**Rail-mounted feeding robot for tie-stall barns**

**Who and why**
- Dairy farms with tied cows hand out concentrate by barrow, several times a day. They want each cow's ration delivered unattended.
- Sold and serviced by barn-equipment dealers with hand tools. 200 a year.

**What it does**
- Hangs from an overhead rail, carries three dry feeds and drops a portion at each cow, left or right. Rations are set at the wagon.
- Payload 220 kg: at least 200 litres of one feed and 60 of each other.
- Travels at 250 mm/s. Serves five cows a minute, at 1.2 m spacing and 1 kg each.
- Portions repeat within 100 g.
- 900 portions a day. The barn has a 24 V, 8 A charger at the parking place and no power along the rail.

**Fit** (left and right as seen facing the control end)
- Rail: IPE 120 (64 wide, flange 6.3), underside 2.0 m above the floor, curves down to 700 mm radius.
- At most 950 mm wide and 1300 long; nothing under 400 mm from the floor.
- At most 420 kg loaded.
- Left mangers begin 350 mm from the rail's centre. On the right, feed may fall from the wagon's edge.
- The filling station looks for a flag 380 mm left of the rail's centre and 725 below its underside.

**Safety and environment**
- Dust, damp, ammonia, washing down.
- Withstands a cow's 200 N push on anything that sticks out.
- Moving parts out of reach to ISO 13857.
- Warns before starting, stops for obstacles, has an emergency stop.
- A dead wagon can be pushed home by hand.

**Cost and making**
- Middle of the market: price matters, after reliability.
- We cut, fold, weld, machine, mould and coat in-house, and buy castings, forgings, extrusions, electronics and drives.

## Design

**What the barn asks for**

Concentrate weighs about 0.6 kg per litre, so 220 kg needs some 370 litres. Five cows a minute leaves 12 s each. Driving 1.2 m at 250 mm/s takes 4.8 s, so about 7 s remain for dosing 1.7 litres. The awkward load is the cow. Her 200 N at the wagon's lowest point, about 1.5 m below the rail, makes some 300 N m about a flange only 64 mm wide.

**Three feeds, one outlet**

Three full-length compartments side by side would be simple. But 60 litres spread over 1 m of length and 0.7 m of height is a slot 86 mm wide, and meal bridges in that. I put the large compartment in front and the two small ones side by side behind it. They hold 234, 68 and 73 litres level-full. A roof-shaped saddle separates front from back and covers the outlets.

Slide gates would meter by time and depend on how the feed flows. An auger meters by turns. With 70 mm flighting on a 20 mm tube at 60 pitch, one turn moves π/4 × (70² − 20²) × 60, about 0.2 litres or 0.12 kg. At 100 rpm a 1 kg portion takes 5 s. Each auger runs open in its trough, then through a 120 mm tube, two pitches long, so feed doesn't dribble. The gearmotors give 6 N m, and 15 at the start. Hall sensors count turns and show a jam.

To choose left or right I first consider a chute with a flap. Feed that sticks in a chute goes to the wrong cow, so it must be steep. At 60 degrees, reaching 390 mm out takes 675 mm of height, and its mouth would hang under the 400 mm floor limit. A reversing belt does it in a housing 205 mm high. The belt is 200 wide on 60 mm rollers and runs at 250 rpm × π × 60 = 0.8 m/s. Its motor's 1.8 N m gives about 60 N of pull, for a kilogram or two of feed. On each side a steep spout drops the feed 392 to 468 mm from the rail's centre. The same spout bolts under either hood.

**Hanging from a rail that bends**

With fixed wheels 700 mm apart, the rail would wander 700 − √(700² − 350²) = 94 mm sideways between them on the tightest curve. So the body hangs on two short trolleys, each on a vertical pin. The curve turns each by asin(350/700) = 30 degrees, and stops allow 35. Each trolley has four flanged wheels with 3 mm of play a side.

A push tries to roll the trolley off the rail. A counter roller 0.5 mm under the flange takes that. If one trolley takes 200 N m, wheels and counter roller work at the flange's edges, 32 mm from the middle, and the wheels on one side carry about 5 kN. The side plates are therefore 6 mm S355. Welded lugs straddle the flange and catch the wagon if an axle breaks.

The swivel pins carry a load beam of 50 × 50 × 2 stainless tube, which runs along the hopper's top. If 2 kN hangs on the front cross member, 162 mm from the pin, the beam sees 324 N m. With the pin sleeve's 35 mm hole taken out of both walls its section modulus is about 2.4 cm³, so the stress is 135 MPa. 304 yields at about 210.

**Grip, full or empty**

Driving the carrying wheels is cheaper. But an empty wagon puts under 600 N on the rear trolley, so under 300 N on one driven axle. At a friction of 0.15, steel on a dusty rail then pulls 45 N. The wagon's 1.5 kN needs as much just to roll, at 3 percent, and nothing is left for curves. I press a separate polyurethane tyre up under the rail instead. It sits on a rocker 72 mm from the pivot, with a 670 N spring at 176 mm. That gives 670 × 176/72 = 1.6 kN, or about 1.5 kN after the drive's weight. At a friction of 0.3 it grips with 450 N whatever the hopper holds. The gearmotor gives 14 N m / 0.04 m = 350 N at 60 rpm, which is 250 mm/s. Rolling resistance, at 2 to 3 percent of the wheel loads, is 100 to 150 N. The worm gear holds the wagon, so there is no brake. Backing off one wing nut drops the tyre about 2.5 mm, and the wagon can be pushed.

Augers, belt and travel shaft share one drive end: 6203 bearing, felt ring, 14 mm keyed stub and one turned housing. That makes 1,400 housings a year, and a dealer stocks one bearing.

**Keeping hands out**

The mesh over the hopper has 36 mm openings, 745 mm above the augers. Below, the belt's ends must stay open for feed. A gate leaves a 16 mm slot over the belt, about 130 mm from the nearest flight; ISO 13857 asks 120 mm for slots up to 20. Rubber skirts close the belt's sides. On the right, feed may fall from the wagon's edge, but an open hood would let a hand up to the belt, so both sides have a spout. Each has the hopper's mesh welded in above its mouth, some 320 mm from the belt, where ISO 13857 asks 200 mm for square openings up to 40. Its back ends 251 − 245 = 6 mm from the belt pan, and play in the screw holes can make that 7. The belt runs some 34 mm behind this slot; the standard asks 20 mm for a slot of 8, but 80 for one of 10. A horn sounds before each start, a wide-field radar looks each way, and the stop button opens both relays that feed the motors.

**Making 200 a year**

200 wagons a year don't pay for pressing tools for the large sheets. The hopper, covers and housing are 1 mm 304, laser-cut and folded, then welded and passivated, because paint inside a feed hopper chips. The brackets that take knocks are 3 mm. Trolley plates are laser-cut and powder-coated; shafts and wheels are turned. Only the silicone key mat and the vacuum-formed panel box need moulds, both simple. Motors, bearings, belt, flighting, sensors and batteries are bought.

**Power and cables**

At rated currents a portion costs about 650 J of auger, 480 of belt, 920 of travel and 200 of electronics: 0.62 Wh. 900 portions take 560 Wh, and driving back to the charger takes 230 more. Two 12 V, 60 Ah batteries in series hold 1,440 Wh, so the day uses 55 percent, and 8 A puts it back in about 5 hours, with charging losses. Bronze leaves on the wagon meet shoes at the parking stop. The batteries stand in a bay behind the front cover, under the power board. Two looms run down the bay and through the hollows beneath the trough. The cables to the trolleys cross the swivels in slack loops.

**Assembly and service**

The sleeves are welded into the load beam, cross-drilled and reamed; then the beam is welded onto the hopper. Then come the augers, each drive on its own plate, and the looms, laid from below before the belly plate closes the hollows. The belt is built between its frames and hung in as a unit. Trolleys drop into the beam and are cross-bolted. The cover hangs on hooks while its screws are out. The main auger draws out forward with its drive, the small ones backward. For a new belt the rear frame comes off, and its bearing slides off the shaft.

**Check against the brief**

The trolleys' covers, the bumpers and the battery terminals' covers, asked for below under ISO 13857, obstacle stop and dust, are still missing from the model that follows, and no wagon is released until all three are in.

- Volumes: met, 234, 68 and 73 litres against 200, 60 and 60.
- Payload: not shown. Level-full is about 225 kg, but a feed under 220/375 = 0.59 kg per litre, or corners left empty, would miss the 220. The feeds have to be weighed in the hopper, and its rim raised if they fall short.
- Speed: met on paper, 250 mm/s. Flange friction in curves is to be tested.
- Five cows a minute: 4.8 + 5 + about 1 s to clear the belt gives 5.6. That leaves 1.2 s a cow for starting, stopping and whatever part of the horn's warning doesn't overlap the dosing. To be tested with real feeds.
- Portions within 100 g: to be tested; each feed is calibrated.
- Rations set at the wagon: met as drawn, with 21 keys and a 7-inch display on the front cover.
- 900 portions a day: met by calculation.
- Size: met as drawn, 2 × 469 = 938 wide over both spouts and 1,175 long. Whether it stays within 1,300 long is open until the bumpers' depth is known. The spouts hang 1,527 below the rail, so 473 above the floor.
- Loaded mass: met as drawn. The budget is 110 kg of wagon, 38 of batteries and 220 of feed, 368 kg. My sum of the pieces comes out about 14 kg heavier; 382 still passes, but the budget is overrun. The wheel covers and bumpers have yet to be weighed against the 420 − 382 = 38 kg that are left.
- Rail and curves: met, 30 of 35 degrees.
- Left discharge: met, 392 mm at the nearest. Right discharge: met. A single spout would be cheaper, but on the right the feed would then fall free for 0.8 m and might scatter, and the belt's end would lie open.
- Flag: met, an arm from 346 to 390 mm out and 711 to 742 below the rail.
- 200 N push: to be tested, above all on the spouts and their hoods. The flag's arm sees 200 × 44 mm on a 31 × 3 section, 190 MPa, close to 304's yield; if it stays bent, it must be made thicker. The stop button's bracket, pushed at the box's lower edge, sees 200 × 86 mm on a 78 × 3 section, 147 MPa. How far the rail itself twists depends on the site's hangers.
- ISO 13857: met as drawn for the augers and the belt. The housing settles about a millimetre under its weight, which the 20 mm limit allows for; measure it on the first wagon. The mesh in the spouts has to be tried with damp meal. The slot at the belt pan has to be tried by hand: the spout's edge there is plain 1 mm sheet, 478 mm long, and if fingers can press the slot past 8 mm, that edge needs a folded lip. Missed at the trolleys: the wheels and tyre run unguarded on a rail 2 m up, within reach. Each trolley needs fixed covers round its wheels and tyre, close up to the rail; their gaps have to be worked out for the 700 mm curve, with the wing nut still in reach.
- Warning and emergency stop: met. Obstacle stop: missed. The radar has yet to be tested, and there is no bumper behind it. Each end needs a pressure-sensitive one, as wide as the wagon with both spouts, that opens the stop relays; its give must cover the stopping distance, still to be measured, and the two share the 1,300 − 1,175 = 125 mm of length that is left.
- Pushing by hand: met on the straight, where 2 to 3 percent of 382 kg is some 75 to 110 N with the tyre dropped. Flange friction in curves is to be tested.
- Dust, ammonia and washing down: to be tested. The boards sit in closed boxes, but the battery bay is vented, and its terminals need covers, which aren't in the model yet. Ammonia attacks copper alloys, so the bronze leaves and shoes come first in that test.
- Service with hand tools: to be tried on the first wagon.
- Cost: not costed. The parts and hours have to be priced before release.

design.py (build123d, millimetres) builds the pieces and their assembly, and ends with product, the parts list, where each made piece names the folder of its shop programs. Its other words: bodies: what moves as one, the first standing still; joins: how the copies of a body hold; joints: a tree, each at 0 in the pose drawn; stops: copies that meet at the end of a range; loops: pins that close a linkage; couples: gears, screws, belts and cables; springs: their two ends; order: each copy with the way it comes from, and how far; show: about six seconds of the product at work; stands: false if it is held, hung or bolted down; mounted: what a wall, door or bench holds; along: threaded on before the wire is fixed; bends: pressed aside as the other moves; carries: the load of its use; yearly: how many are made in a year; spec: the ratings, loads, sizes and flows of such a product; drives: what moves each axis; tools: tool points with their payload; harnesses: wires and cables with their ends, holds and runs, cut to length. Part 1 of 5:

FILE: design.py
"""Rail-hung concentrate feed wagon: three feeds, discharge to either side.

x runs across the rail, y along it from the hopper's front, z up from the underside of the cross housing.
"""
import math

from build123d import *


# Sheet and holes
SKIN, STOUT, BRACKET_T = 1, 1.5, 3  # hopper and covers, frames and guards, brackets that take knocks
BEND = 1.25  # inside radius, in thicknesses
SEAM = 0.1  # root gap of welded edges
CLEAR = {3: 3.4, 4: 4.5, 5: 5.5, 6: 6.6, 8: 9, 10: 11, 12: 13}
SHEET_CLEAR = 7  # M6 across bends
CLINCH_HOLE, STANDOFF_HOLE, RIVET_HOLE, STUD_D, SENSOR_HOLE, SOCKET_HOLE = 8.7, 4.2, 4.3, 4, 18.5, 16.5
SLIP, KEY_GRIP, ACETAL_GRIP = 0.03, 0.02, 0.08  # off a shaft that slides into a hub; off a keyway, P9; off a bearing's seat in acetal
RING_FIT, FLOAT, END_GAP = 0.01, 1, 3  # bearing seats k5, g6 and H7, twice that for N7; play at a far bearing, at an auger's end
PITCH = {3: 0.5, 4: 0.7, 5: 0.8, 6: 1, 8: 1.25, 10: 1.5, 12: 1.75}

# Rail: IPE 120 to EN 10365
RAIL_Z, RAIL_FRONT, RAIL_LENGTH = 1215, -1260, 2600  # one length of the barn's rail
RAIL_H, RAIL_W, RAIL_WEB, RAIL_FLANGE, RAIL_ROOT = 120, 64, 4.4, 6.3, 7
RAIL_GAUGE = 38  # between its bolt holes
JOIST, JOIST_WALL, JOIST_LENGTH, JOIST_Y = 80, 3, 1200, (-1100, 130)
CRUSH_D, CRUSH_WALL, CRUSH_HOLE = 14, 2.5, 14.25  # sleeves round the rail bolts
TRAVEL = (-1200, 200)  # in the barn it runs the whole rail
BUFFER_D, BUFFER_H, BUFFER_STUD, STOP_T, STOP_W, STOP_FOOT, STOP_BOLT = 50, 50, 28, 6, 64, 120, 30
SHOE_TONGUE, SHOE_AT, SHOE_T, SHOE_REACH, SHOE_RAMP = 24, (66, -135), 2, 90, (25, 12)  # on the rear stop, the parking place
MARKER_X, MARKER_Y, MARKER_W, MARKER_DROP = -185, -1000, 30, 45

# Hopper
HALF, FOOT, LENGTH = 307, 200, 1020
Z_FOOT, Z_KNEE, Z_RIM = 135, 580, 965
END_FLANGE, LEDGE = 28, 24
WALL_Y, BAY_Y, BAY_TOP = 12, 152, 612  # the front wall steps back round the motors and batteries
SADDLE_Y, SADDLE_HALF, SADDLE_EAVE, SADDLE_SLOPE = 672, 90, 236, 60  # roof over the outlets
MAIN_SLOPE, SMALL_SLOPE = 45, 60  # wings of the troughs
SPLIT_X = -9  # level-full: 234 L in front, 68 L at the back left, 73 L at the back right
MEMBER_W, MEMBER_H, MEMBER_WALL = 30, 50, 2
BEAM, BEAM_WALL, BEAM_VENT, BEAM_VENT_Z = 50, 2, 4, -18
MESH_WIRE, MESH_PITCH, MESH_WIRES, GRID_INNER, GRID_LEDGE = 4, 40, (6, 24), 28, (18, 27, 940)

# Cover and panel
NOSE_Y, NOSE_HALF, CHEEK_SPREAD, CHEEK_TAPER = -124, 220, 57, 0.22
COVER_TOP, Z_CREASE, Z_LIP = 950, 415, 153
COVER_SCREW_Z, COVER_RIVET_Z, COVER_TAB = (935, 598, 390), (929, 759, 595, 564), 22
CHIN_RIVET_Z, FLANGE_NOTCH_Z = (392, 198), 372
NAMEPLATE, NAMEPLATE_Z, NAMEPLATE_RIVETS = (220, 90), 528, (204, 74)
HOOK_X, HOOK_W, HOOK_LEG = 200, 30, 10
CABLE_NOTCH, NOTCH_FOAM, VENT, VENT_AT = (130, 40), (160, 62, 13), (4, 50), (130, 55)
FASCIA_W, FASCIA_H, FASCIA_Z, FASCIA_T = 176, 266, 802, 2
SCREEN_W, SCREEN_H, SCREEN_Z, SCREEN_RIM = 152, 114, 860, 5
KEY_W, KEY_H, KEY_PITCH_X, KEY_PITCH_Z, KEY_TOP_Z = 17, 15, 24, 23, 782
CURSOR_X, CURSOR_Z, CURSOR_STEP = 45, 725, (18, 21)
KEYPAD_Z, KEYPAD_W, KEYPAD_H = 736, 148, 112
MAT_WEB, MAT_HINGE, MAT_RIB, PLUNGER_D, PLUNGER_GAP, SWITCH_H = 0.8, 2, 2, 5, 0.1, 5.1
PANEL_BOARD, PANEL_HOLES, DISPLAY_HOLES = (178, 124), (166, 52), (166, 90)
STANDOFF, BOARD_T, GASKET_W, GASKET_T, GASKET_GAP = 8, 1.6, 4.5, 2, 1.4
AERIAL_AT, RADIO_STUD = (-38, -76), 10
BACK_BOX, BACK_BOX_Z, BACK_WALL, BACK_FLANGE, BACK_DRAFT = (200, 260, 34), 798, 2.2, 18, 3  # inside; 3 mm sheet, thinned by forming
BACK_STUD_PITCH, BACK_STUD_EDGE, STUD_LENGTH, STUD_FLANGE, STUD_FLANGE_HOLE = (80, 110), 8, 12, (5.5, 0.8), 5.8  # ISO 13918 PT
BACK_SOCKET_AT, SOCKET_H, SOCKET_THREAD, SOCKET_SEAL, SOCKET_SEAL_GAP = (55, 17), 14, 9, 1, 0.8

# Cross housing and spout
HOUSING_HALF, HOUSING_DEPTH, HOUSING_H = 380, 480, 205
HOOD_INNER, HOOD_GAP = 203, 12
HOOD_SCREW_X, HOOD_SCREW_PITCH, HOOD_LEDGE_HALF, ACCESS_HOLE = 254, 226, 236, 20
GATE_X, GATE_SLOT = 240, 16  # ISO 13857: 120 from a slot of 20 to the auger, with the housing settled under its weight
PAN_HALF, PAN_STEP_Z, PAN_STEP, PAN_EAR = 245, 85, 14, (280, 105)
PAN_LIP, PAN_LIP_GAP = 12, 3
PAN_SCREW_AT, SPOUT_SCREW_AT = ((267, 92), (235, 14), (267, 14)), ((298, 14), (325, 14), (352, 14))
SPOUT_TOP, SPOUT_LIP, SPOUT_HEEL, SPOUT_SLOPE = (-366, -251), (-468, -280), (-392, -312), 60  # ISO 13857: a slot under 8 beside the belt pan
SPOUT_MESH_AT = (-418, -268)

# Stop button, tag reader and stall sensor
BUTTON_Y, BUTTON_Z, BUTTON_BOX, BUTTON_DEPTH = 80, 88, 80, 58
SHIELD_Y, SHIELD_X, SHIELD_Z = 14, -364, (220, 368, 410)
BRACKET_X, BRACKET_TOP, ARM_X, ARM_Z = -346, 528, -390, (473, 504)
READER, READER_AT, STALL_SENSOR = (70, 84, 110), (-318, 292), (24, 48, 14)
READER_GLAND_H = 28

# Augers
AUGER_Z, AUGER_SPACING, AUGER_D, AUGER_PITCH, FLIGHT_T = 185, 90, 70, 60, 2
TUBE_BORE, TUBE_WALL, TUBE_LENGTH, AUGER_PORT = 80, 2, 120, 74
MAIN_TURNS, SMALL_TURNS = 9.5, 6.5
CORE_BORE, CORE_START, PLUG_D, PLUG_LENGTH, JOURNAL_COLLAR = 15, -20, 14.8, 20, 12
DRIVE_PLATE_T, DRIVE_PLATE_H, DRIVE_PLATE_SCREWS, AUGER_PIN_D = 6, 94, (70, 76), 5
END_BLOCK_T, END_BLOCK_SPAN, CENTRE_BLOCK_SPAN, END_JOURNAL = 10, 120, 56, 16

# Drive end, shared by augers, belt and cross shaft, measured out from the face that carries it
SHAFT_D, STUB_D, STUB_END = 20, 14, 74
BORE_6203, OUTER_6203, WIDTH_6203, RACE_6203 = 17, 40, 12, 24.4
SHAFT_GROOVE, BORE_GROOVE = (16.2, 1.1), (42.5, 1.85)  # DIN 471 17 x 1, DIN 472 40 x 1.75
SHAFT_CLIP, BORE_CLIP = (1, 3.8, 2.3, 1.7, 3.3), (1.75, 5.8, 3.9, 2.5, 7)  # thickness, lug, back, plier hole, gap
CARRIER_D, CARRIER_H, CARRIER_SPIGOT, CARRIER_LIP, BOLT_CIRCLE = 88, 26, 36, 21, 76
SPIGOT_HOLE, OUTPUT_D, WORM_WHEEL = 36.2, 24, (42, 14)
BEARING_SEAT, JOURNAL_END, PILOT_D, PILOT_DEPTH = 7, 22.5, 50, 2.5
FELT_D, FELT_BORE, FELT_T, FELT_SEAT = 33, 18.4, 5, 1.5
STUB_KEY, STUB_KEY_AT, STUB_KEY_DEPTH = (5, 25), 56, 3  # DIN 6885 A 5 x 5 x 25
MOTOR_FLANGE, GEARBOX_D, GEARBOX_H, WORM_OFFSET, WORM_Z, CAN_START = 8, 62, 60, 26, 36, 52
AUGER_CAN, BELT_CAN, TRAVEL_CAN, MOTOR_SOCKET = (60, 105, 20), (54, 85, 11), (70, 125, 11), 6  # diameter, length, width of its plug

# Cross belt
ROLLER_X, ROLLER_Z, ROLLER_D, ROLLER_LENGTH, CROWN, CROWN_LENGTH = 235, 65, 60, 206, 0.5, 50
BELT_W, BELT_T, FRAME_HALF, FRAME_ENDS, FRAME_TOP = 200, 2, 106, (-295, 285), 132
BED_HALF, SKIRT_HALF, SKIRT_T, SKIRT_H = 185, 240, 10, 36  # the skirts close up to the saddle and keep fingers from the augers, ISO 13857
ROLLER_BORE, IDLER_BORE, IDLER_SEAT, IDLER_AXLE_HALF, TENSION_Y = 20.1, 24, 15, 134, 122
BED_FLANGE, DRAIN_SLOT, DRAIN_PITCH = 26, (100, 8), (112, 24)

# Trolleys, measured from the rail's underside on the swivel axis
TROLLEY_Y, PLATE_X, PLATE_T = (190, 890), 50, 6
WHEEL_D, WHEEL_BASE, WHEEL_FLANGE_D = 80, 110, 96
WHEEL_IN, WHEEL_FLANGE_X, WHEEL_OUT, WHEEL_BEARING_X, WHEEL_LIP = 10, 35, 40, 14, 34
WEB_HOLES, WEB_HOLE_D, WEB_HOLE_R = 8, 11, 30.5
AXLE_IN, AXLE_COLLAR, AXLE_TOMMY, AXLE_END = 11, 23, 45, 76
TIE_Y, TIE_Z, SPACER_D, SPACER_WALL = 62, -85, 20, 3.5
LUG_Y, LUG_REACH, LUG_Z, LUG_PLAY = 104, 34, (-10, 28), (10, 3)  # play beside the flange, for a curve of 700 radius, and above it
YOKE_W, YOKE_H, YOKE_TOP, YOKE_BOLTS, YOKE_TAP, SHIM_T = 50, 25, -96, 28, (20, 25), 3
PIN_D, PIN_HEAD, PIN_END, PIN_BOLT_Z, PIN_BOLT_HOLE = 25, (39, 6), -205, (-160, -182), 8.1
BUSH_D, BUSH_FLANGE, SLEEVE_D, SLEEVE_BORE, SLEEVE_HOLE = 32, (39, 3.5), 35, 22, 35.25
SWIVEL, TONGUE_W, TONGUE_Z = 35, 50, -130
WHISKER_AT, WHISKER_CASE, WHISKER_SCREWS, WHISKER_ROOT = (-58, -44), (36, 34, 15), 26, 30

# Counter rollers and travel drive, measured like the trolleys
COUNTER_D, COUNTER_LENGTH, COUNTER_SEAT, COUNTER_Y, COUNTER_TAP = 50, 76, 13, 72, (20, 25)
COUNTER_GAP, COUNTER_SLOT = 0.5, 1.5  # set with a feeler under the rail; the slots take a thick flange to EN 10034
TYRE_D, TYRE_W, TYRE_HUB, TYRE_KEY, TYRE_KEY_DEPTH, HUB_KEYWAY = 80, 50, 60, (6, 40), 3.5, 12.8  # DIN 6885 A 6 x 6 x 40
TYRE_GROOVE, TYRE_CLIP = (19, 1.3), (1.2, 4, 2.6, 2, 3.6)  # DIN 471 20 x 1.2
SHAFT_HOLE, PIVOT_D, PIVOT_COLLAR, PIVOT_BORE, PIVOT_PLAY = 25, 16, (24, 2.5), 10.2, 0.25
HANGER_Y, HANGER_Z, SWING_EYE, SWING_LENGTH = -104, -22, (25, 14), 150  # DIN 444 M12
SPRING_BAR, SPRING_BAR_TOP, SPRING_BAR_HOLE, SPRING_BAR_SCREWS, SPRING_BAR_TAP = (40, 15), -53, 15, 24, (16, 20)
SPRING_D, SPRING_WIRE, SPRING_COILS, SPRING_FITTED, SPRING_FREE, SPRING_SEAT = 34, 5, 7, 60, 81, 2  # 670 N, which gives 1.5 kN at the tyre

# Batteries and electrics
BATTERY, BATTERY_X, BATTERY_Y, TRAY_Z = (170, 260, 180), 92, 18, 420
POST_X, POST_Y, POST_H, BAR, BAR_WALL = 45, -92, 5, 25, 1.5
CLAMP_Y, CLAMP_HALF, ROD_SPAN, FUSE_CASE, ISOLATOR_DEPTH = 0, 28, 116, (26, 58, 28), 36
BOX_W, BOX_H, BOX_Z, BOX_DEPTH, BOX_LID, BOX_WALL, BOX_BOSS, GLAND_OUT = 380, 196, 842, 48, 20, 3, 19, 24
BOX_STUDS, BOX_LID_SCREWS = ((-178, -70), (178, -70), (-178, 60), (178, 60)), (364, 180)
POWER_BOARD, POWER_HOLES = (340, 100), (110, 56)
ISOLATOR_Y, ISOLATOR_Z, ISOLATOR_HOLE, LEVEL_AT, LEVEL_Z = 80, 478, 22, (-130, 372), 300
LEVEL_HEAD, RADAR_HEAD, FRONT_RADAR, REAR_RADAR_Z = (25, 4), (36, 24), (-62, 18, 84), 156
HORN, HORN_Y, HORN_SPAN = (46, 40), 420, 64
CONTACT_Y, CONTACT_X, HOLDER, LEAF_W, LEAF_T = 960, 28, (80, 44, 20), 16, 0.8
LEAF_RAMP, LEAF_RISE, LEAF_TAP, SENSOR_BARREL, SENSOR_LENGTH = 60, 30, (13, 16), 32, 40
LUG_T = 1  # ring terminals

# Sizes that follow from those
WALL_LEAN = math.atan2(HALF - FOOT, Z_KNEE - Z_FOOT)
REAR_Y = LENGTH - 2 * SKIN
MEMBER_Y = (WALL_Y + SKIN + MEMBER_W / 2, REAR_Y - MEMBER_W / 2)
MEMBER_LENGTH = 2 * (HALF - SKIN - SEAM)
BEAM_FRONT, BEAM_LENGTH = 13, 1005
RIDGE_Z = SADDLE_EAVE + SADDLE_HALF * math.tan(math.radians(SADDLE_SLOPE))
HOUSING_Y = SADDLE_Y - HOUSING_DEPTH / 2
DRIVE_Y = BAY_Y - DRIVE_PLATE_T
BEARING_END = BEARING_SEAT + WIDTH_6203
MAIN_REACH = SADDLE_Y + SADDLE_HALF - END_BLOCK_T - DRIVE_Y  # drive plate to end bearing
SMALL_REACH = LENGTH - SKIN - DRIVE_Y
MAIN_CORE, SMALL_CORE = (reach + CORE_START - JOURNAL_COLLAR - END_GAP for reach in (MAIN_REACH - SKIN, SMALL_REACH))
AXLE_Z = RAIL_FLANGE + WHEEL_D / 2
CROSS_SHAFT_Z, COUNTER_Z = -TYRE_D / 2, -COUNTER_D / 2 - COUNTER_GAP
ROCKER_X = PLATE_X + PLATE_T + PIVOT_COLLAR[1] + PIVOT_PLAY  # inner face of its arms
ROCKER_DROP = round(math.degrees((SHAFT_HOLE - SHAFT_D) / 2 / math.hypot(COUNTER_Y, COUNTER_Z - CROSS_SHAFT_Z)), 2)
SPRING_TOP = SPRING_BAR_TOP - SPRING_BAR[1] + SPRING_SEAT
CHIN_LEAN = math.atan2(-SKIN - NOSE_Y, Z_CREASE - Z_LIP)
BACK_RIM = [size + 2 * BACK_FLANGE for size in BACK_BOX[:2]]
PIN_SEAT = YOKE_TOP + BUSH_FLANGE[1]
SLEEVE_TOP, SLEEVE_STEP, SLEEVE_FOOT = YOKE_TOP - YOKE_H - 0.5, PIN_END - 2, Z_RIM - RAIL_Z - 4
STOP_REACH = TIE_Y + SPACER_D / 2 + BUFFER_H
STOP_Y = (TROLLEY_Y[0] + TRAVEL[0] - STOP_REACH, TROLLEY_Y[1] + TRAVEL[1] + STOP_REACH)
BATTERY_TOP = TRAY_Z + STOUT + BATTERY[2]
BED_Z = ROLLER_Z + ROLLER_D / 2 - 0.3
BELT_TOP = ROLLER_Z + ROLLER_D / 2 + BELT_T
SKIRT_Z = BELT_TOP + 1 + SKIRT_H / 2

UP, DOWN, LEFT, RIGHT, FRONT, BACK = (0, 0, 1), (0, 0, -1), (-1, 0, 0), (1, 0, 0), (0, -1, 0), (0, 1, 0)
SIDES, HANDS = (-1, 1), (("left", -1), ("right", 1))
ON_BASE = (Align.CENTER, Align.CENTER, Align.MIN)
UNDER_TOP = (Align.CENTER, Align.CENTER, Align.MAX)


def side_x(z, inset=0.0):
    """Half the hopper's width at a height, inset square to its wall."""
    return min(HALF - inset, FOOT + (z - Z_FOOT) * math.tan(WALL_LEAN) - inset / math.cos(WALL_LEAN))


def nose_x(z):
    """Half the width of the cover's face at a height."""
    return NOSE_HALF - CHEEK_TAPER * max(0, Z_KNEE - z)


def root_x(z):
    """Half the cover's width where its cheeks meet the hopper."""
    return nose_x(z) + CHEEK_SPREAD


def chin_edge(z, side, inward):
    """A point on the cover's chin at a height, in from its side edge."""
    share = (Z_CREASE - z) / (Z_CREASE - Z_LIP)
    return side * (nose_x(z) + share * CHEEK_SPREAD - inward), NOSE_Y + (Z_CREASE - z) * math.tan(CHIN_LEAN), z


def roof_y(z):
    """Half the saddle's length at a height."""
    return SADDLE_HALF - max(0, z - SADDLE_EAVE) / math.tan(math.radians(SADDLE_SLOPE))


def seat(origin, out, across=None):
    """A place whose z points out of a face."""
    return Location(Plane(origin=origin, x_dir=across or (BACK if abs(out[0]) > 0.5 else RIGHT), z_dir=out))


def on_side(side, y, z, inset=0.0):
    """A place on the hopper's lower wall, facing out."""
    return seat((side * side_x(z, inset), y, z), (side * math.cos(WALL_LEAN), 0, -math.sin(WALL_LEAN)))


def lifted(places, height):
    return [place * Pos(0, 0, height) for place in places]


def behind(places, depth):
    """The same places on the far face of a stack, facing the other way."""
    return [place * Pos(0, 0, -depth) * Rot(180, 0, 0) for place in places]


def each(frames, places):
    return [frame * place for frame in frames for place in places]


def pattern(x_step, y_step, columns, rows):
    return [Pos((i - (columns - 1) / 2) * x_step, (k - (rows - 1) / 2) * y_step) for i in range(columns) for k in range(rows)]


def of_side(side, places):
    return [place for place in places if place.position.X * side > 0]


# Frames of the sub-assemblies
HALF_TURN = Rot(0, 0, 180)
HOUSING = Pos(0, SADDLE_Y, 0)
HOODS = [HOUSING * HALF_TURN, HOUSING]
TROLLEYS = [Pos(0, y, RAIL_Z) for y in TROLLEY_Y]
WHEEL_SPOTS = [(side, end) for side in SIDES for end in SIDES]
WHEELS = each(TROLLEYS, [seat((0, end * WHEEL_BASE / 2, AXLE_Z), (side, 0, 0)) for side, end in WHEEL_SPOTS])
COUNTER_SIDES = each(TROLLEYS, [seat((0, COUNTER_Y, COUNTER_Z), (side, 0, 0)) for side in SIDES])
COUNTERS = COUNTER_SIDES[1::2]
TYRE = TROLLEYS[1] * seat((0, 0, CROSS_SHAFT_Z), RIGHT, UP)
HANGER = TROLLEYS[1] * Pos(0, HANGER_Y, 0)
SPRING_FOOT = HANGER * Pos(0, 0, SPRING_TOP - SPRING_FITTED)
AUGERS = [seat((k * AUGER_SPACING, DRIVE_Y, AUGER_Z), FRONT) for k in (-1, 0, 1)]
BELT_DRIVE = HOUSING * seat((ROLLER_X, -FRAME_HALF - STOUT, ROLLER_Z), FRONT, UP)
TRAVEL_DRIVE = TROLLEYS[1] * seat((ROCKER_X + PLATE_T, 0, CROSS_SHAFT_Z), RIGHT, UP)
DRIVE_ENDS = [*AUGERS, BELT_DRIVE, TRAVEL_DRIVE]
FAR_ENDS = [HOUSING * seat((ROLLER_X, FRAME_HALF + STOUT, ROLLER_Z), BACK, DOWN),
            TROLLEYS[1] * seat((-ROCKER_X - PLATE_T, 0, CROSS_SHAFT_Z), LEFT, DOWN)]
IDLER = HOUSING * seat((-ROLLER_X, 0, ROLLER_Z), FRONT)
END_BLOCKS = [seat((side * AUGER_SPACING, LENGTH - SKIN, AUGER_Z), BACK) for side in SIDES]
CENTRE_BLOCK = seat((0, SADDLE_Y + SADDLE_HALF - SKIN, AUGER_Z), FRONT)
BOX = seat((0, WALL_Y, BOX_Z), FRONT)
KEYPAD = seat((0, NOSE_Y, KEYPAD_Z), FRONT)
SCREEN = seat((0, NOSE_Y, SCREEN_Z), FRONT)
PANEL_BACK = seat((0, NOSE_Y + SKIN + GASKET_GAP, BACK_BOX_Z), BACK)
NAMEPLATE_SEAT = seat((0, NOSE_Y, NAMEPLATE_Z), FRONT)
BUTTON = seat((0, BUTTON_Y, BUTTON_Z), FRONT)
READER_SEAT = seat((READER_AT[0], SHIELD_Y + BRACKET_T, READER_AT[1]), BACK)
STALL_SEAT = seat((BRACKET_X + 12, SHIELD_Y + BRACKET_T, BRACKET_TOP - 8), BACK)
RADIO = Pos(*AERIAL_AT, COVER_TOP)
ISOLATOR = on_side(-1, ISOLATOR_Y, ISOLATOR_Z)
CLAMP = Pos(0, CLAMP_Y, BATTERY_TOP)
FUSE = CLAMP * Pos(0, 0, STOUT)
HOLDER_SEAT = Pos(0, CONTACT_Y, Z_RIM + BEAM)
WHISKER_SEAT = TROLLEYS[0] * seat((-PLATE_X - PLATE_T, *WHISKER_AT), LEFT, FRONT)
HORN_SEAT = Pos(0, HORN_Y, Z_RIM + BEAM)
END_STOPS = [Pos(0, STOP_Y[0], RAIL_Z) * HALF_TURN, Pos(0, STOP_Y[1], RAIL_Z)]
SHOE_SEAT = END_STOPS[1] * seat((0, *SHOE_AT), DOWN)
ROOF_OUT = (0, math.sin(math.radians(SADDLE_SLOPE)), math.cos(math.radians(SADDLE_SLOPE)))
LEVEL_SEATS = [seat((LEVEL_AT[0], BAY_Y + SKIN, LEVEL_AT[1]), BACK),
               *[seat((side * AUGER_SPACING, SADDLE_Y + roof_y(LEVEL_Z), LEVEL_Z), ROOF_OUT) for side in SIDES]]
OBSTACLE_SEATS = [seat(FRONT_RADAR, FRONT), seat((0, LENGTH - SKIN, REAR_RADAR_Z), BACK)]

# Hole patterns, each on the face that the screw head or the sheet under it bears on
COVER_SCREWS = [seat((side * (side_x(z) - END_FLANGE / 2), -SKIN, z), FRONT) for side in SIDES for z in COVER_SCREW_Z]
CHIN_OUT = (0, -math.cos(CHIN_LEAN), -math.sin(CHIN_LEAN))
CHEEK_RIVETS = [*[seat((side * (nose_x(z) - COVER_TAB / 2), NOSE_Y, z), FRONT) for side in SIDES for z in COVER_RIVET_Z],
                *[seat(chin_edge(z, side, COVER_TAB / 2), CHIN_OUT) for side in SIDES for z in CHIN_RIVET_Z]]
COVER_RIVETS = CHEEK_RIVETS + lifted(each([NAMEPLATE_SEAT], pattern(*NAMEPLATE_RIVETS, 2, 2)), SKIN)
GRID_Y = sum(MEMBER_Y) / 2
GRID_HOLES = [Pos(HALF - LEDGE / 2 - 1, k * MESH_PITCH) for k in (-10, 0, 10)]
GRIDS = [Pos(0, GRID_Y, Z_RIM) * HALF_TURN, Pos(0, GRID_Y, Z_RIM)]
GRID_SCREWS = lifted(each(GRIDS, GRID_HOLES), BRACKET_T)
BELLY_SCREWS = [seat((side * (FOOT - LEDGE / 2 - 1), y, Z_FOOT - SKIN), DOWN) for side in SIDES for y in (45, 385)]
HOOD_HOLES = [seat((HOOD_SCREW_X, k * HOOD_SCREW_PITCH, HOUSING_H - SKIN - STOUT), DOWN) for k in (-1, 0, 1)]
HOOD_SCREWS = each(HOODS, HOOD_HOLES)
PAN_HOLES = [seat((x, end * HOUSING_DEPTH / 2, z), (0, end, 0)) for end in SIDES for x, z in PAN_SCREW_AT]
SPOUT_HOLES = [seat((x, end * HOUSING_DEPTH / 2, z), (0, end, 0)) for end in SIDES for x, z in SPOUT_SCREW_AT]
FRAME_SCREWS = [seat((x, end * (FRAME_HALF + 15), 0), DOWN) for end in SIDES for x in (-165, 165)]
BED_SCREWS = [seat((x, end * (FRAME_HALF + STOUT), BED_Z - 13), (0, end, 0)) for end in SIDES for x in (-150, 150)]
SKIRT_X, SKIRT_HOLE_UP = (-160, 0, 160), 2
SKIRT_SCREWS = [seat((x, end * (FRAME_HALF + STOUT), SKIRT_Z + SKIRT_HOLE_UP), (0, end, 0)) for end in SIDES for x in SKIRT_X]
TENSION_SCREWS = [seat((FRAME_ENDS[0], end * TENSION_Y, ROLLER_Z), LEFT) for end in SIDES]
ACCESS_HOLES = [seat((HOUSING_HALF, end * TENSION_Y, ROLLER_Z), RIGHT) for end in SIDES]
SHIELD_SCREWS = [on_side(-1, SHIELD_Y + 19, z, -2 * BRACKET_T) for z in (245, 385, 432, 508)]
READER_STUDS = pattern(0, READER[2] + 14, 1, 2)
STALL_HOLES = [Pos(0, 0), Pos(0, 18)]
BUTTON_HOLES = pattern(56, 0, 2, 1)
CARRIER_HOLES = [Rot(0, 0, turn) * Pos(0, BOLT_CIRCLE / 2) for turn in (0, 120, 240)]
DRIVE_PLATE_HOLES = pattern(*DRIVE_PLATE_SCREWS, 2, 2)[:3]  # the motor covers the fourth corner
DRIVE_PLATE_FIXINGS = each(AUGERS, DRIVE_PLATE_HOLES)
KEYS = [*[Pos(k * KEY_PITCH_X, KEY_TOP_Z - KEYPAD_Z) for k in range(-2, 3)],
        *[Pos(k * KEY_PITCH_X, KEY_TOP_Z - KEYPAD_Z - row * KEY_PITCH_Z) for row in range(1, 5) for k in range(-2, 1)],
        *[Pos(CURSOR_X + i * CURSOR_STEP[0], CURSOR_Z - KEYPAD_Z + k * CURSOR_STEP[1]) for i, k in ((0, 1), (-1, 0), (1, 0), (0, -1))]]
PANEL_POSTS = pattern(*PANEL_HOLES, 2, 3) + [Pos(17, 12)]
STANDOFFS = each([KEYPAD], PANEL_POSTS) + each([SCREEN], pattern(*DISPLAY_HOLES, 2, 2))
BACK_STUDS = pattern(BACK_RIM[0] - 2 * BACK_STUD_EDGE, BACK_STUD_PITCH[1], 2, 3) + pattern(BACK_STUD_PITCH[0], BACK_RIM[1] - 2 * BACK_STUD_EDGE, 2, 2)
BACK_SOCKETS = [turn * Pos(BACK_BOX[0] / 2 + BACK_WALL - BACK_SOCKET_AT[1] * math.tan(math.radians(BACK_DRAFT)), *BACK_SOCKET_AT)
                * Rot(0, 90 - BACK_DRAFT, 0) * Rot(0, 0, 90) for turn in (Pos(), HALF_TURN)]  # link and radio
HORN_STUDS = pattern(0, HORN_SPAN, 1, 2)
POWER_POSTS = pattern(*POWER_HOLES, 4, 2)
BOX_FIXINGS = [BOX * Pos(*spot) for spot in BOX_STUDS]
CENTRE_BLOCK_HOLES = each([CENTRE_BLOCK], pattern(CENTRE_BLOCK_SPAN, 0, 2, 1))
END_BLOCK_HOLES = each(END_BLOCKS, pattern(END_BLOCK_SPAN, 0, 2, 1))
RODS = each([Pos(0, CLAMP_Y, TRAY_Z)], pattern(0, ROD_SPAN, 1, 2))
ROLLER_PIN = seat((0, 0, -FRAME_HALF - STOUT), RIGHT)
AUGER_PIN = seat((0, 0, CORE_START - PLUG_LENGTH / 2), FRONT)
PIN_BOLTS = [seat((0, 0, z), RIGHT) for z in PIN_BOLT_Z]
SPRING_BAR_HOLES = each([seat((side * ROCKER_X, 0, -SPRING_BAR[1] / 2), (side, 0, 0)) for side in SIDES], pattern(SPRING_BAR_SCREWS, 0, 2, 1))
LEAF_HOLES = pattern(0, 20, 1, 2)
HOLDER_HOLES = pattern(0, 24, 1, 2)
CONTACT_SEATS = [Pos(side * CONTACT_X, 0, HOLDER[2]) for side in SIDES]
LEAVES, SHOES = each([HOLDER_SEAT], CONTACT_SEATS), each([SHOE_SEAT], CONTACT_SEATS)
FUSE_HOLES = pattern(0, 76, 1, 2)
ISOLATOR_HOLES = pattern(0, 56, 1, 2)
JOIST_BOLTS = [Pos(side * RAIL_GAUGE / 2, y, RAIL_Z + RAIL_H + JOIST) for y in JOIST_Y for side in SIDES]
STOP_HOLES = [Pos(side * RAIL_GAUGE / 2, STOP_BOLT) for side in SIDES]

# Cable ways
GROMMET_HOLE, GROMMET_BORE = 25, 20  # an M12 power plug passes
WAY_X, WAY_Z = 176, 200
WALL_GROMMETS = [seat((side * WAY_X, BAY_Y, WAY_Z), FRONT) for side in SIDES] + [on_side(-1, 100, 215)]
DIVIDER_GROMMETS = [seat((side * WAY_X, SADDLE_Y - SADDLE_HALF, WAY_Z), FRONT) for side in SIDES]
SADDLE_GROMMET = seat((WAY_X, SADDLE_Y + SADDLE_HALF, WAY_Z), BACK)
BELLY_GROMMETS = [seat((x, y, Z_FOOT - SKIN), DOWN) for x, y in ((150, 395), (150, 350), (-155, 120))]
READER_GLANDS = [seat((k * 22, READER[2] / 2, 30), BACK) for k in (-1, 0, 1)]  # breather, blanked entry and gland
STALL_SOCKET = Pos(0, 9, STALL_SENSOR[2] + 8)
BUTTON_SOCKET = seat((BUTTON_BOX / 2, -16, 22), RIGHT)
DISPLAY_SOCKET = seat((66, -28, -STANDOFF - BOARD_T - 7), DOWN, BACK)
BELT_SOCKET = seat((60, SKIN - HOUSING_DEPTH / 2, 61), FRONT)
# The power board's plugs and the glands in line with them: name, x, lower (-1) or upper (1) edge, gland thread
PORTS = {"reader": (-160, -1, 12), "stall": (-140, -1, 12), "main level": (-120, -1, 12), "left level": (-100, -1, 12),
         "front obstacle": (-80, -1, 12), "left auger": (-56, -1, 16), "battery": (-25, -1, 20), "panel": (0, -1, 12),
         "main auger": (24, -1, 16), "right auger": (54, -1, 16), "belt": (84, -1, 12), "stop": (112, -1, 12),
         "right level": (134, -1, 12), "rear obstacle": (156, -1, 12),
         "horn": (-50, 1, 12), "whisker": (-28, 1, 12), "charge": (4, 1, 16), "travel": (36, 1, 16)}
BUS = ("BUS_A", "BUS_B", "GND")
PLUGS = {  # pitch, and the nets from pin 1 on
    **{name: (3.81, ("+24V", name.upper().replace(" ", "_"), "GND"))
       for name in ("stall", "main level", "left level", "right level", "front obstacle", "rear obstacle")},
    **{f"{net.lower()} auger": (5.08, (net, "GND", "+5V", f"{net}_HALL", "GND")) for net in ("LEFT", "MAIN", "RIGHT")},
    "reader": (3.81, ("+24V", *BUS)), "panel": (3.81, ("+5V", *BUS)), "whisker": (3.81, ("WHISKER", "GND")),
    "stop": (3.81, ("+24V", "STOP", "STOP_LOW", "GND")), "horn": (3.81, ("+24V", "HORN")),
    "belt": (5.08, ("BELT_A", "BELT_B")), "travel": (5.08, ("+5V", "GND", "TRAVEL_A", "TRAVEL_B", "COUNT_A", "COUNT_B")),
    "charge": (5.08, ("CHARGE", "GND")), "battery": (9.52, ("+BAT", "GND", "FUSED"))}
PANEL_PLUGS = {"link": (68, -40, ("+5V", *BUS)), "display": (68, 36, ("+5V", "DISPLAY_TX", "DISPLAY_RX", "GND")),
               "radio": (-68, 36, ("+5V", "RADIO_TX", "RADIO_RX", "GND"))}
SIGNAL_CABLE, POWER_CABLE, BATTERY_WIRES = 5, 7.6, 10.3
GLAND = {12: (15, 19, SIGNAL_CABLE), 16: (19, 22, POWER_CABLE), 20: (24, 25, BATTERY_WIRES)}  # spanner, height, bore as tightened
GLANDS = {name: BOX * seat((x, edge * BOX_H / 2, GLAND_OUT), (0, edge, 0)) for name, (x, edge, _) in PORTS.items()}
BRIDGE_H, BRIDGE_W, BRIDGE_SPAN, BRIDGE_FOOT = 7, 8, 16, 10
ROOF_NORMAL, ROOF_FALL = Vector(0, -1, -1).normalized(), Vector(0, 1, -1).normalized()
BEAM_Z = Z_RIM + BEAM / 2
# Tie bridges: what carries each, and its place, with x along the cables
BRIDGES = {
    **{f"{name} roof": ("Front wall-1", seat((side * 215, BAY_Y - 60, BAY_TOP + 60), tuple(ROOF_NORMAL), tuple(ROOF_FALL)))
       for name, side in HANDS},
    **{f"{name} bay": ("Front wall-1", seat((side * 215, BAY_Y, 470), FRONT, DOWN)) for name, side in HANDS},
    **{f"{name} {where}": (f"{name.title()} side-1", on_side(side, y, WAY_Z - 10, SKIN) * Rot(180, 0, 0))
       for name, side in HANDS for where, y in (("hollow", 270), ("saddle", 480))},
    **{f"{name} tray": ("Front wall-1", seat((x, BAY_Y, 402), FRONT)) for name, x in (("left", -140), ("right", 100))},
    **{f"{name} outlet": ("Cross divider-1", seat((side * 135, SADDLE_Y - roof_y(262), 262), (0, ROOF_OUT[1], -ROOF_OUT[2])) * Pos(0, 0, SKIN))
       for name, side in HANDS},
    "bracket": ("Bracket pad-1", on_side(-1, 135, 360, -BRACKET_T) * Rot(0, 0, 90)),
    **{name: ("Load beam-1", seat((-BEAM / 2, y, BEAM_Z), LEFT)) for name, y in (("left beam", 70), ("horn beam", 310))},
    **{f"beam {k}": ("Load beam-1", seat((BEAM / 2, y, BEAM_Z), RIGHT)) for k, y in enumerate((150, 360, 570), 1)},
    "beam end": ("Load beam-1", seat((BEAM / 2, 820, BEAM_Z), RIGHT)),
    "right rear": ("Right side-1", on_side(1, 830, WAY_Z - 10, SKIN) * Rot(180, 0, 0)),
    "dock": ("Stop gusset-2", END_STOPS[1] * seat((STOP_T / 2, 70, -20), RIGHT)),
    "front trolley": ("Trolley plate-1", TROLLEYS[0] * seat((-PLATE_X - PLATE_T, 10, -62), LEFT, BACK)),
    "rear trolley": ("Trolley plate-4", TROLLEYS[1] * seat((PLATE_X + PLATE_T, -37, -114), RIGHT, DOWN))}


# Sheet-metal features

def bent_section(plane, t, *path, bend=BEND):
    """Section of a folded sheet: one face follows the path, and the metal lies on its left."""
    near = [Vector(p) for p in path]
    ways = [(b - a).normalized() for a, b in zip(near, near[1:])]
    lefts = [Vector(-way.Y, way.X) for way in (ways[0], *ways, ways[-1])]
    far = [p + (a + b) * (t / (1 + a.dot(b))) for p, a, b in zip(near, lefts, lefts[1:])]
    with BuildSketch(plane) as section:
        Polygon(*near, *reversed(far), align=None)
        for k in range(1, len(near) - 1):
            outside, inside = (near, far) if ways[k - 1].cross(ways[k]).Z > 0 else (far, near)
            fillet(section.vertices().sort_by_distance(inside[k])[0], bend * t)
            fillet(section.vertices().sort_by_distance(outside[k])[0], bend * t + t)
    return section.sketch


def rim_edges(rim):
    return list(zip(rim, rim[1:] + rim[:1]))


def rim_normal(rim):
    return sum((a.cross(b) for a, b in rim_edges(rim)), Vector()).normalized()


def set_back(rim, point, inward):
    """What is left of a facet behind the line where a bend begins."""
    kept = []
    for a, b in rim_edges(rim):
        depth_a, depth_b = (a - point).dot(inward), (b - point).dot(inward)
        if depth_a > 0:
            kept.append(a)
        if depth_a * depth_b < 0:
            kept.append(a + (b - a) * (depth_a / (depth_a - depth_b)))
    return kept


def folded(t, base, *flanges, radius=None):
    """A base facet with edge flanges. The base's corners run anticlockwise as seen on the face that they give,
    and the metal lies behind it. Each flange starts with its bend line, on an edge of an earlier facet."""
    rims = [[Vector(p) for p in facet] for facet in (base, *flanges)]
    flats, bends = list(rims), []
    for k, flange in enumerate(flanges, 1):
        start, line = Vector(flange[0]), (Vector(flange[1]) - Vector(flange[0])).normalized()
        parent, way = next((i, (b - a).normalized()) for i in range(k) for a, b in rim_edges(rims[i])
                           if (a - start).cross(line).length + (b - start).cross(line).length < 1e-6)
        flats[k] = rims[k] = rims[k][::-1] if line.dot(way) > 0 else rims[k]
        face, next_face = rim_normal(rims[parent]), rim_normal(rims[k])
        inward, onward, angle = face.cross(way), way.cross(next_face), face.get_angle(next_face)
        turn = 1 if onward.dot(face) < 0 else -1
        face_radius = (radius or BEND * t) + t * (turn > 0)
        tangent = face_radius * math.tan(math.radians(angle / 2))
        ends = (start + inward * tangent, start + onward * tangent)
        flats[parent], flats[k] = set_back(flats[parent], ends[0], inward), set_back(flats[k], ends[1], onward)
        bends.append(((parent, k), ends, way, face, angle, Axis(ends[0] - face * turn * face_radius, way * turn)))
    solids = [Solid.extrude(Face(Wire.make_polygon(flat)), rim_normal(flat) * -t) for flat in flats]
    for pair, ends, way, face, angle, axis in bends:
        spans = [[(p - end).dot(way) for p in flats[i] if (p - end).cross(way).length < 1e-6] for i, end in zip(pair, ends)]
        a, b = ends[0] + way * max(map(min, spans)), ends[0] + way * min(map(max, spans))
        solids.append(Solid.revolve(Face(Wire.make_polygon([a, b, b - face * t, a - face * t])), angle, axis))
    return solids[0].fuse(*solids[1:], tol=1e-5).clean() if flanges else solids[0]


def turned(*steps):
    """Half section about z, from (diameter, z) corners; a third number chamfers that corner."""
    with BuildSketch(Plane.XZ) as section:
        Polygon(*[(d / 2, z) for d, z, *_ in steps], align=None)
        for d, z, *edge in steps:
            if edge:
                chamfer(section.vertices().sort_by_distance((d / 2, z))[0], edge[0])
    return section.sketch


# Hopper shell

def hopper_side(side):
    def across(z, y, inward=0):
        return side * (side_x(z) - inward), y, z

    def ledge(z, y0, y1):
        return [across(z, y0), across(z, y1), across(z, y1, LEDGE), across(z, y0, LEDGE)]

    upper = [across(Z_KNEE, 0), across(Z_KNEE, LENGTH), across(Z_RIM, LENGTH), across(Z_RIM, 0)][::side]
    lower = [across(Z_KNEE, 0), across(Z_KNEE, LENGTH), across(Z_FOOT, LENGTH), across(Z_FOOT, 0)]
    rim = ledge(Z_RIM, MEMBER_Y[0] + MEMBER_W / 2 + 1, MEMBER_Y[1] - MEMBER_W / 2 - 1)
    ends = [[across(z0, y), across(z1, y), across(z1, y, END_FLANGE), across(z0, y, END_FLANGE)]
            for y in (0, LENGTH) for z0, z1 in ((Z_FOOT + 4, Z_KNEE - 2), (Z_KNEE + 2, Z_RIM - 4))]
    with BuildPart() as wall:
        add(folded(SKIN, upper, lower, rim, ledge(Z_FOOT, 6, LENGTH - 6), *ends))
        with Locations(*of_side(side, COVER_SCREWS + GRID_SCREWS + BELLY_SCREWS + SHIELD_SCREWS)):
            Hole(CLINCH_HOLE / 2, 8)
    return wall.part


def make_right_side():
    return hopper_side(1)


def make_left_side():
    with BuildPart() as wall:
        add(hopper_side(-1))
        with Locations(WALL_GROMMETS[2]):
            Hole(GROMMET_HOLE / 2, 4)
        with Locations(ISOLATOR):
            Hole(ISOLATOR_HOLE / 2, 4)
        with Locations(*each([ISOLATOR], ISOLATOR_HOLES)):
            Hole(CLEAR[4] / 2, 4)
    return wall.part


def hopper_room(inset, low, high):
    """The outline of a cross wall, on the plane of the hopper's front."""
    knee = Z_KNEE + inset * math.tan(WALL_LEAN / 2)
    right = [(side_x(z, inset), z) for z in (low, knee, high)]
    with BuildSketch(Plane.XZ) as room:
        Polygon(*right, *[(-x, z) for x, z in reversed(right)], align=None)
        fillet(room.vertices().group_by(Axis.Y)[0], 2)
    return room.sketch


def make_rear_wall():
    """Lapped and seam-welded inside the flanges; the small augers come out through it"""
    with BuildPart() as wall:
        extrude(hopper_room(3, Z_FOOT + 2, Z_RIM).moved(Pos(0, REAR_Y, 0)), amount=SKIN, dir=BACK)
        with Locations(*END_BLOCKS):
            Hole(AUGER_PORT / 2, 4)
            with GridLocations(END_BLOCK_SPAN, 0, 2, 1):
                Hole(CLINCH_HOLE / 2, 4)
        with Locations(OBSTACLE_SEATS[1]):
            Hole(SENSOR_HOLE / 2, 4)
    return wall.part


def make_belly_plate():
    with BuildPart() as plate:
        with BuildSketch(Plane.XY.offset(Z_FOOT - SKIN)):
            with Locations((0, 1)):
                RectangleRounded(2 * FOOT - 4, HOUSING_Y - PAN_STEP, 3, align=(Align.CENTER, Align.MIN))
            # Air for the batteries comes in here and leaves behind the cover's top lip
            with Locations(*[(side * VENT_AT[0], VENT_AT[1]) for side in SIDES]):
                with GridLocations(3 * VENT[0], 0, 5, 1):
                    SlotOverall(VENT[1], VENT[0], rotation=90, mode=Mode.SUBTRACT)
        extrude(amount=SKIN)
        with Locations(*BELLY_SCREWS):
            Hole(SHEET_CLEAR / 2, 4)
        with Locations(*BELLY_GROMMETS):
            Hole(GROMMET_HOLE / 2, 4)
    return plate.part


def make_guard_grid():
    """Welded mesh: keeps hands out of the hopper while the silo fills it"""
    (long_wires, cross_wires), r = MESH_WIRES, MESH_WIRE / 2
    with BuildPart() as grid:
        with BuildSketch(Plane.YZ.offset(GRID_INNER)):
            with Locations((0, r)):
                with GridLocations(MESH_PITCH, 0, cross_wires, 1):
                    Circle(r)
        extrude(amount=HALF - 3 - GRID_INNER)
        with BuildSketch(Plane.XZ):
            with Locations(*[(GRID_INNER + (k + 0.5) * MESH_PITCH, 2.5 * r) for k in range(long_wires)]):
                Circle(r)
        extrude(amount=(cross_wires - 1) * MESH_PITCH / 2 + MESH_WIRE, both=True)
    return grid.part


def make_grid_tab():
    """Welded between two wires of the mesh"""
    with BuildPart() as tab:
        Box(LEDGE - 4, MESH_PITCH - MESH_WIRE, BRACKET_T, align=ON_BASE)
        Hole(SHEET_CLEAR / 2)
    return tab.part


def make_grid_ledge():
    """Under the load beam, it carries a grid's inner edge"""
    inner, width, length = GRID_LEDGE
    with BuildPart() as ledge:
        with BuildSketch():
            with Locations((inner + width / 2, 0)):
                RectangleRounded(width, length, 3)
        extrude(amount=-STOUT)
    return ledge.part


# Cover and panel

def make_cover_front():
    def band(x0, y0, z0, x1, y1, z1):
        return [(-x0, y0, z0), (x0, y0, z0), (x1, y1, z1), (-x1, y1, z1)]

    right = [(nose_x(z), NOSE_Y, z) for z in (Z_CREASE, Z_KNEE, COVER_TOP)]
    face = right + [(-x, y, z) for x, y, z in reversed(right)]
    top, low = root_x(COVER_TOP), root_x(Z_LIP)
    lid = band(NOSE_HALF, NOSE_Y, COVER_TOP, top, -SKIN, COVER_TOP)
    chin = band(nose_x(Z_CREASE), NOSE_Y, Z_CREASE, low, -SKIN, Z_LIP)
    lip = band(low - 2, -SKIN, Z_LIP, low - 2, -SKIN, Z_FOOT)
    with BuildPart() as cover:
        add(folded(SKIN, face, lid, chin, lip, band(top - 3, -SKIN, COVER_TOP, top - 3, -SKIN, Z_RIM - 2)))
        with BuildSketch(Plane.XY.offset(COVER_TOP - 5)):
            RectangleRounded(CABLE_NOTCH[0], 2 * CABLE_NOTCH[1], 8)
        extrude(amount=30, mode=Mode.SUBTRACT)
        with BuildSketch(Plane(SCREEN)):
            RectangleRounded(SCREEN_W + 1, SCREEN_H + 1, 2)
            with Locations((0, KEYPAD_Z - SCREEN_Z)):
                with Locations(*KEYS):
                    RectangleRounded(KEY_W + 1.2, KEY_H + 1.2, 4)
        extrude(amount=-SKIN, mode=Mode.SUBTRACT)
        with Locations(*COVER_RIVETS):
            Hole(RIVET_HOLE / 2, 4)
        with Locations(*STANDOFFS):
            Hole(STANDOFF_HOLE / 2, 4)
        with Locations(RADIO):
            Hole(12.4 / 2, 4)
    return cover.part


def make_right_cheek():
    """Riveted behind the face and the chin, and laser-welded along the lid."""
    def nose(z, inward=0):
        return nose_x(z) - inward, NOSE_Y + SKIN, z

    def root(z):
        return root_x(z), -SKIN, z

    def under_chin(z, inward=0):
        x, y, _ = Vector(root(heel)) + (Vector(nose(crease)) - Vector(root(heel))) * (z - heel) / (crease - heel)
        return x - inward, y, z

    top, heel, crease = COVER_TOP - SKIN - 0.1, Z_LIP + SKIN / math.sin(CHIN_LEAN), Z_CREASE + SKIN * math.tan(CHIN_LEAN / 2)
    upper = [nose(Z_KNEE), root(Z_KNEE), root(top), nose(top)]
    lower = [nose(Z_KNEE), root(Z_KNEE), root(heel), nose(crease)]
    tabs = [[edge(z0), edge(z1), edge(z1, COVER_TAB), edge(z0, COVER_TAB)]
            for edge, z0, z1 in ((nose, Z_CREASE + 8, Z_KNEE - 3), (nose, Z_KNEE + 3, top - 4), (under_chin, Z_LIP + 25, Z_CREASE - 12))]
    flanges = [[root(z0), root(z1), (side_x(z1) - 1, -SKIN, z1), (side_x(z0) - 1, -SKIN, z0)]
               for z0, z1 in ((heel + 4, Z_KNEE - 2), (Z_KNEE + 2, top))]
    with BuildPart() as cheek:
        add(folded(SKIN, upper, lower, *tabs, *flanges))
        with Locations((root_x(FLANGE_NOTCH_Z) + 4, 0, FLANGE_NOTCH_Z)):
            Box(END_FLANGE, 4 * SKIN, 4, align=(Align.MIN, Align.CENTER, Align.CENTER), mode=Mode.SUBTRACT)
        with Locations(*of_side(1, CHEEK_RIVETS)):
            Hole(RIVET_HOLE / 2, 4)
        with Locations(*of_side(1, COVER_SCREWS)):
            Hole(SHEET_CLEAR / 2, 4)
    return cheek.part


def make_left_cheek():
    return mirror(make_right_cheek(), about=Plane.YZ)


def make_cover_hook():
    """On the cover's top lip: the cover hangs on the front cross member until it is lifted"""
    back, low = MEMBER_Y[0] + MEMBER_W / 2 + 0.5, Z_RIM - HOOK_LEG
    with BuildPart() as hook:
        extrude(bent_section(Plane.YZ, STOUT, (-SKIN, low - 2), (-SKIN, Z_RIM), (back, Z_RIM), (back, low)), amount=HOOK_W / 2, both=True)
    return hook.part


def make_nameplate():
    with BuildPart() as plate:
        with BuildSketch():
            RectangleRounded(*NAMEPLATE, 4)
            with GridLocations(*NAMEPLATE_RIVETS, 2, 2):
                Circle(RIVET_HOLE / 2, mode=Mode.SUBTRACT)
        extrude(amount=SKIN)
    return plate.part


def make_fascia():
    """Bonded over the heads of the standoffs; its origin is the keypad's middle."""
    with BuildPart() as fascia:
        with BuildSketch():
            with Locations((0, FASCIA_Z - KEYPAD_Z)):
                RectangleRounded(FASCIA_W, FASCIA_H, 9)
            with Locations((0, SCREEN_Z - KEYPAD_Z)):
                RectangleRounded(SCREEN_W + 0.6, SCREEN_H + 0.6, 2, mode=Mode.SUBTRACT)
            with Locations(*KEYS):
                RectangleRounded(KEY_W + 1, KEY_H + 1, 4, mode=Mode.SUBTRACT)
        extrude(amount=FASCIA_T)
    return fascia.part

def make_key_mat():
    """Bonded to the cover round its rim and stretched over the middle standoff, it seals the key holes.
    Each key hangs on a thin web inside its own rib, which stands on the board, and has a plunger over its switch."""
    with BuildPart() as mat:
        with BuildSketch(Plane.XY.offset(-SKIN)):
            with Locations(*KEYS):
                RectangleRounded(KEY_W, KEY_H, 3.5)
        extrude(amount=SKIN + FASCIA_T + 1.5)
        with BuildSketch(Plane.XY.offset(-SKIN)):
            RectangleRounded(KEYPAD_W + 8, KEYPAD_H + 8, 6)
        extrude(amount=SKIN - STANDOFF)
        with BuildSketch(Plane.XY.offset(-SKIN - MAT_WEB)):
            RectangleRounded(KEYPAD_W + 2, KEYPAD_H + 2, 3)
            with Locations(*KEYS):
                Rectangle(KEY_W + 2 * (MAT_HINGE + MAT_RIB), KEY_H + 2 * (MAT_HINGE + MAT_RIB), mode=Mode.SUBTRACT)
                RectangleRounded(KEY_W + 2 * MAT_HINGE, KEY_H + 2 * MAT_HINGE, 3.5)
        extrude(amount=-STANDOFF, mode=Mode.SUBTRACT)
        with Locations(*lifted(KEYS, -SKIN)):
            Cylinder(PLUNGER_D / 2, STANDOFF - SKIN - SWITCH_H - PLUNGER_GAP, align=UNDER_TOP)
        with Locations(PANEL_POSTS[-1]):
            Hole(0.45 * STANDOFF_HOLE)
    return mat.part


def back_box_form(wall=0.0):
    """The room inside the panel box, or its outside."""
    with BuildPart() as form:
        with BuildSketch():
            RectangleRounded(BACK_BOX[0] + 2 * wall, BACK_BOX[1] + 2 * wall, 12 + wall)
        extrude(amount=BACK_BOX[2] + wall, taper=BACK_DRAFT)
        fillet(form.edges().group_by(Axis.Z)[-1], 4 + wall)
    return form.part


def make_panel_box():
    """Seals panel board and display from the ventilated bay"""
    with BuildPart() as box:
        Box(*BACK_RIM, BACK_WALL, align=ON_BASE)
        add(back_box_form(BACK_WALL))
        add(back_box_form(), mode=Mode.SUBTRACT)
        with Locations(*BACK_STUDS):
            Hole(CLEAR[5] / 2, 4)
        with Locations(*BACK_SOCKETS):
            Hole(SOCKET_HOLE / 2, 4)
    return box.part


def make_panel_box_gasket():
    with BuildPart() as gasket:
        with BuildSketch():
            RectangleRounded(*BACK_RIM, 3)
            RectangleRounded(*BACK_BOX[:2], 12, mode=Mode.SUBTRACT)
            with Locations(*BACK_STUDS):
                Circle(STUD_FLANGE_HOLE / 2, mode=Mode.SUBTRACT)
        extrude(amount=GASKET_T)
    return gasket.part


def make_notch_foam():
    """On the board box, under the cover's cable notch: it keeps spilt feed out of the bay"""
    width, depth, height = NOTCH_FOAM
    with BuildPart() as foam:
        with BuildSketch():
            with Locations((0, WALL_Y - depth / 2)):
                RectangleRounded(width, depth, 5)
            for x, edge, size in PORTS.values():
                if edge > 0:
                    with Locations((x, WALL_Y - GLAND_OUT)):
                        Circle(GLAND[size][0] / 2 + 1.5, mode=Mode.SUBTRACT)
        extrude(amount=height)
    return foam.part


def make_display_gasket():
    with BuildPart() as gasket:
        with BuildSketch():
            RectangleRounded(SCREEN_W + 2 * GASKET_W, SCREEN_H + 2 * GASKET_W, 2 + GASKET_W)
            RectangleRounded(SCREEN_W, SCREEN_H, 2, mode=Mode.SUBTRACT)
        extrude(amount=GASKET_T)
    return gasket.part


# Cross housing and spout, about the middle of the housing's underside

def make_hood():
    """Its two top corner seams are welded shut, though drawn with their root gap"""
    y, x, top = HOUSING_DEPTH / 2, HOUSING_HALF, HOUSING_H
    end = [(x, -y, 0), (x, y, 0), (x, y, top), (x, -y, top)]
    outline = [(x, 0), (x, top), (side_x(top) + HOOD_GAP, top), (side_x(Z_FOOT - 12) + HOOD_GAP, Z_FOOT - 12),
               (HOOD_INNER, Z_FOOT - 12), (HOOD_INNER, 0)]
    walls = [[(u, way * y, z) for u, z in outline] for way in SIDES]
    inner, wall_x = y - SKIN - SEAM, side_x(top, -SKIN)
    lid = [(x, -inner, top), (x, inner, top), (wall_x, inner, top), (wall_x, -inner, top)]
    with BuildPart() as hood:
        add(folded(SKIN, end, *walls, lid))
        with Locations(*PAN_HOLES, *SPOUT_HOLES):
            Hole(SHEET_CLEAR / 2, 4)
        with Locations(*HOOD_HOLES):
            Hole(CLINCH_HOLE / 2, 4)
    return hood.part


def make_service_hood():
    """The hood at the belt's idler: a socket reaches the tension screws through its end wall"""
    with BuildPart() as hood:
        add(make_hood())
        with Locations(*ACCESS_HOLES):
            Hole(ACCESS_HOLE / 2, 4)
    return hood.part


def make_outlet_guard():
    """Spot-welded to the hopper's side. Its ledge carries the hood from wall to wall; its gate hangs between the skirts,
    where feed passes under it and a hand doesn't"""
    low, high, narrow, wide = Z_FOOT, HOUSING_H - SKIN, FRAME_HALF - SKIRT_T - 2, HOOD_LEDGE_HALF

    def strip(half, *ends):
        return [(x, way * half, z) for (x, z), ways in zip(ends, (SIDES, SIDES[::-1])) for way in ways]

    back = [(side_x(z), y, z) for y, z in ((wide, high), (wide, high - 25), (narrow, low + 10), (narrow, low))]
    web = back + [(x, -y, z) for x, y, z in reversed(back)]
    with BuildPart() as guard:
        add(folded(STOUT, web, strip(wide, (side_x(high), high), (HOOD_SCREW_X + 12, high)),
                   strip(narrow, (side_x(low), low), (GATE_X, low)), strip(narrow, (GATE_X, low), (GATE_X, BELT_TOP + GATE_SLOT))))
        with Locations(*HOOD_HOLES):
            Hole(SHEET_CLEAR / 2, 4)
    return guard.part


def make_belt_pan():
    y, reach = HOUSING_DEPTH / 2 - SKIN, HOOD_INNER - 2
    floor = [(-PAN_HALF, -y, 0), (-PAN_HALF, y, 0), (PAN_HALF, y, 0), (PAN_HALF, -y, 0)]
    flanges = []
    for way in SIDES:
        levels = [(PAN_HALF, y, 0), (PAN_HALF, y, PAN_STEP_Z), (reach, y, PAN_STEP_Z),
                  (reach, y + PAN_STEP, PAN_STEP_Z), (reach, y + PAN_STEP, Z_FOOT - 2)]
        rows = [[(-u, way * v, z), (u, way * v, z)] for u, v, z in levels]
        flanges += [rows[k] + rows[k + 1][::-1] for k in (0, 2, 3)]
    span = y - PAN_LIP_GAP  # a lip at each open end carries the belt's weight across to the walls
    lips = [[(x, -span, 0), (x, span, 0), (x, span, PAN_LIP), (x, -span, PAN_LIP)] for x in (-PAN_HALF, PAN_HALF)]
    with BuildPart() as pan:
        add(folded(SKIN, floor, *flanges, *lips))
        with BuildSketch(Plane.XZ.offset(y - SKIN), Plane.XZ.offset(-y)):  # ears that lie inside the hoods
            with Locations((HOOD_INNER + 4, 6)):
                Rectangle(PAN_EAR[0] - HOOD_INNER - 4, PAN_EAR[1] - 6, align=Align.MIN)
            mirror(about=Plane.YZ)
        extrude(amount=SKIN, dir=FRONT)
        with Locations(*PAN_HOLES, *each([HALF_TURN], PAN_HOLES)):
            Hole(CLINCH_HOLE / 2, 4)
        with Locations(*FRAME_SCREWS):
            Hole(SHEET_CLEAR / 2, 4)
        with Locations(BELT_SOCKET):
            Hole(SOCKET_HOLE / 2, 4)
        with BuildSketch():  # fines and wash water fall through
            with GridLocations(*DRAIN_PITCH, 4, 9):
                SlotOverall(*DRAIN_SLOT)
        extrude(amount=SKIN, mode=Mode.SUBTRACT)
    return pan.part


def spout_corner(x, z, way):
    return x, way * (HOUSING_DEPTH / 2 - SKIN + min(z, 0) / math.tan(math.radians(SPOUT_SLOPE))), z
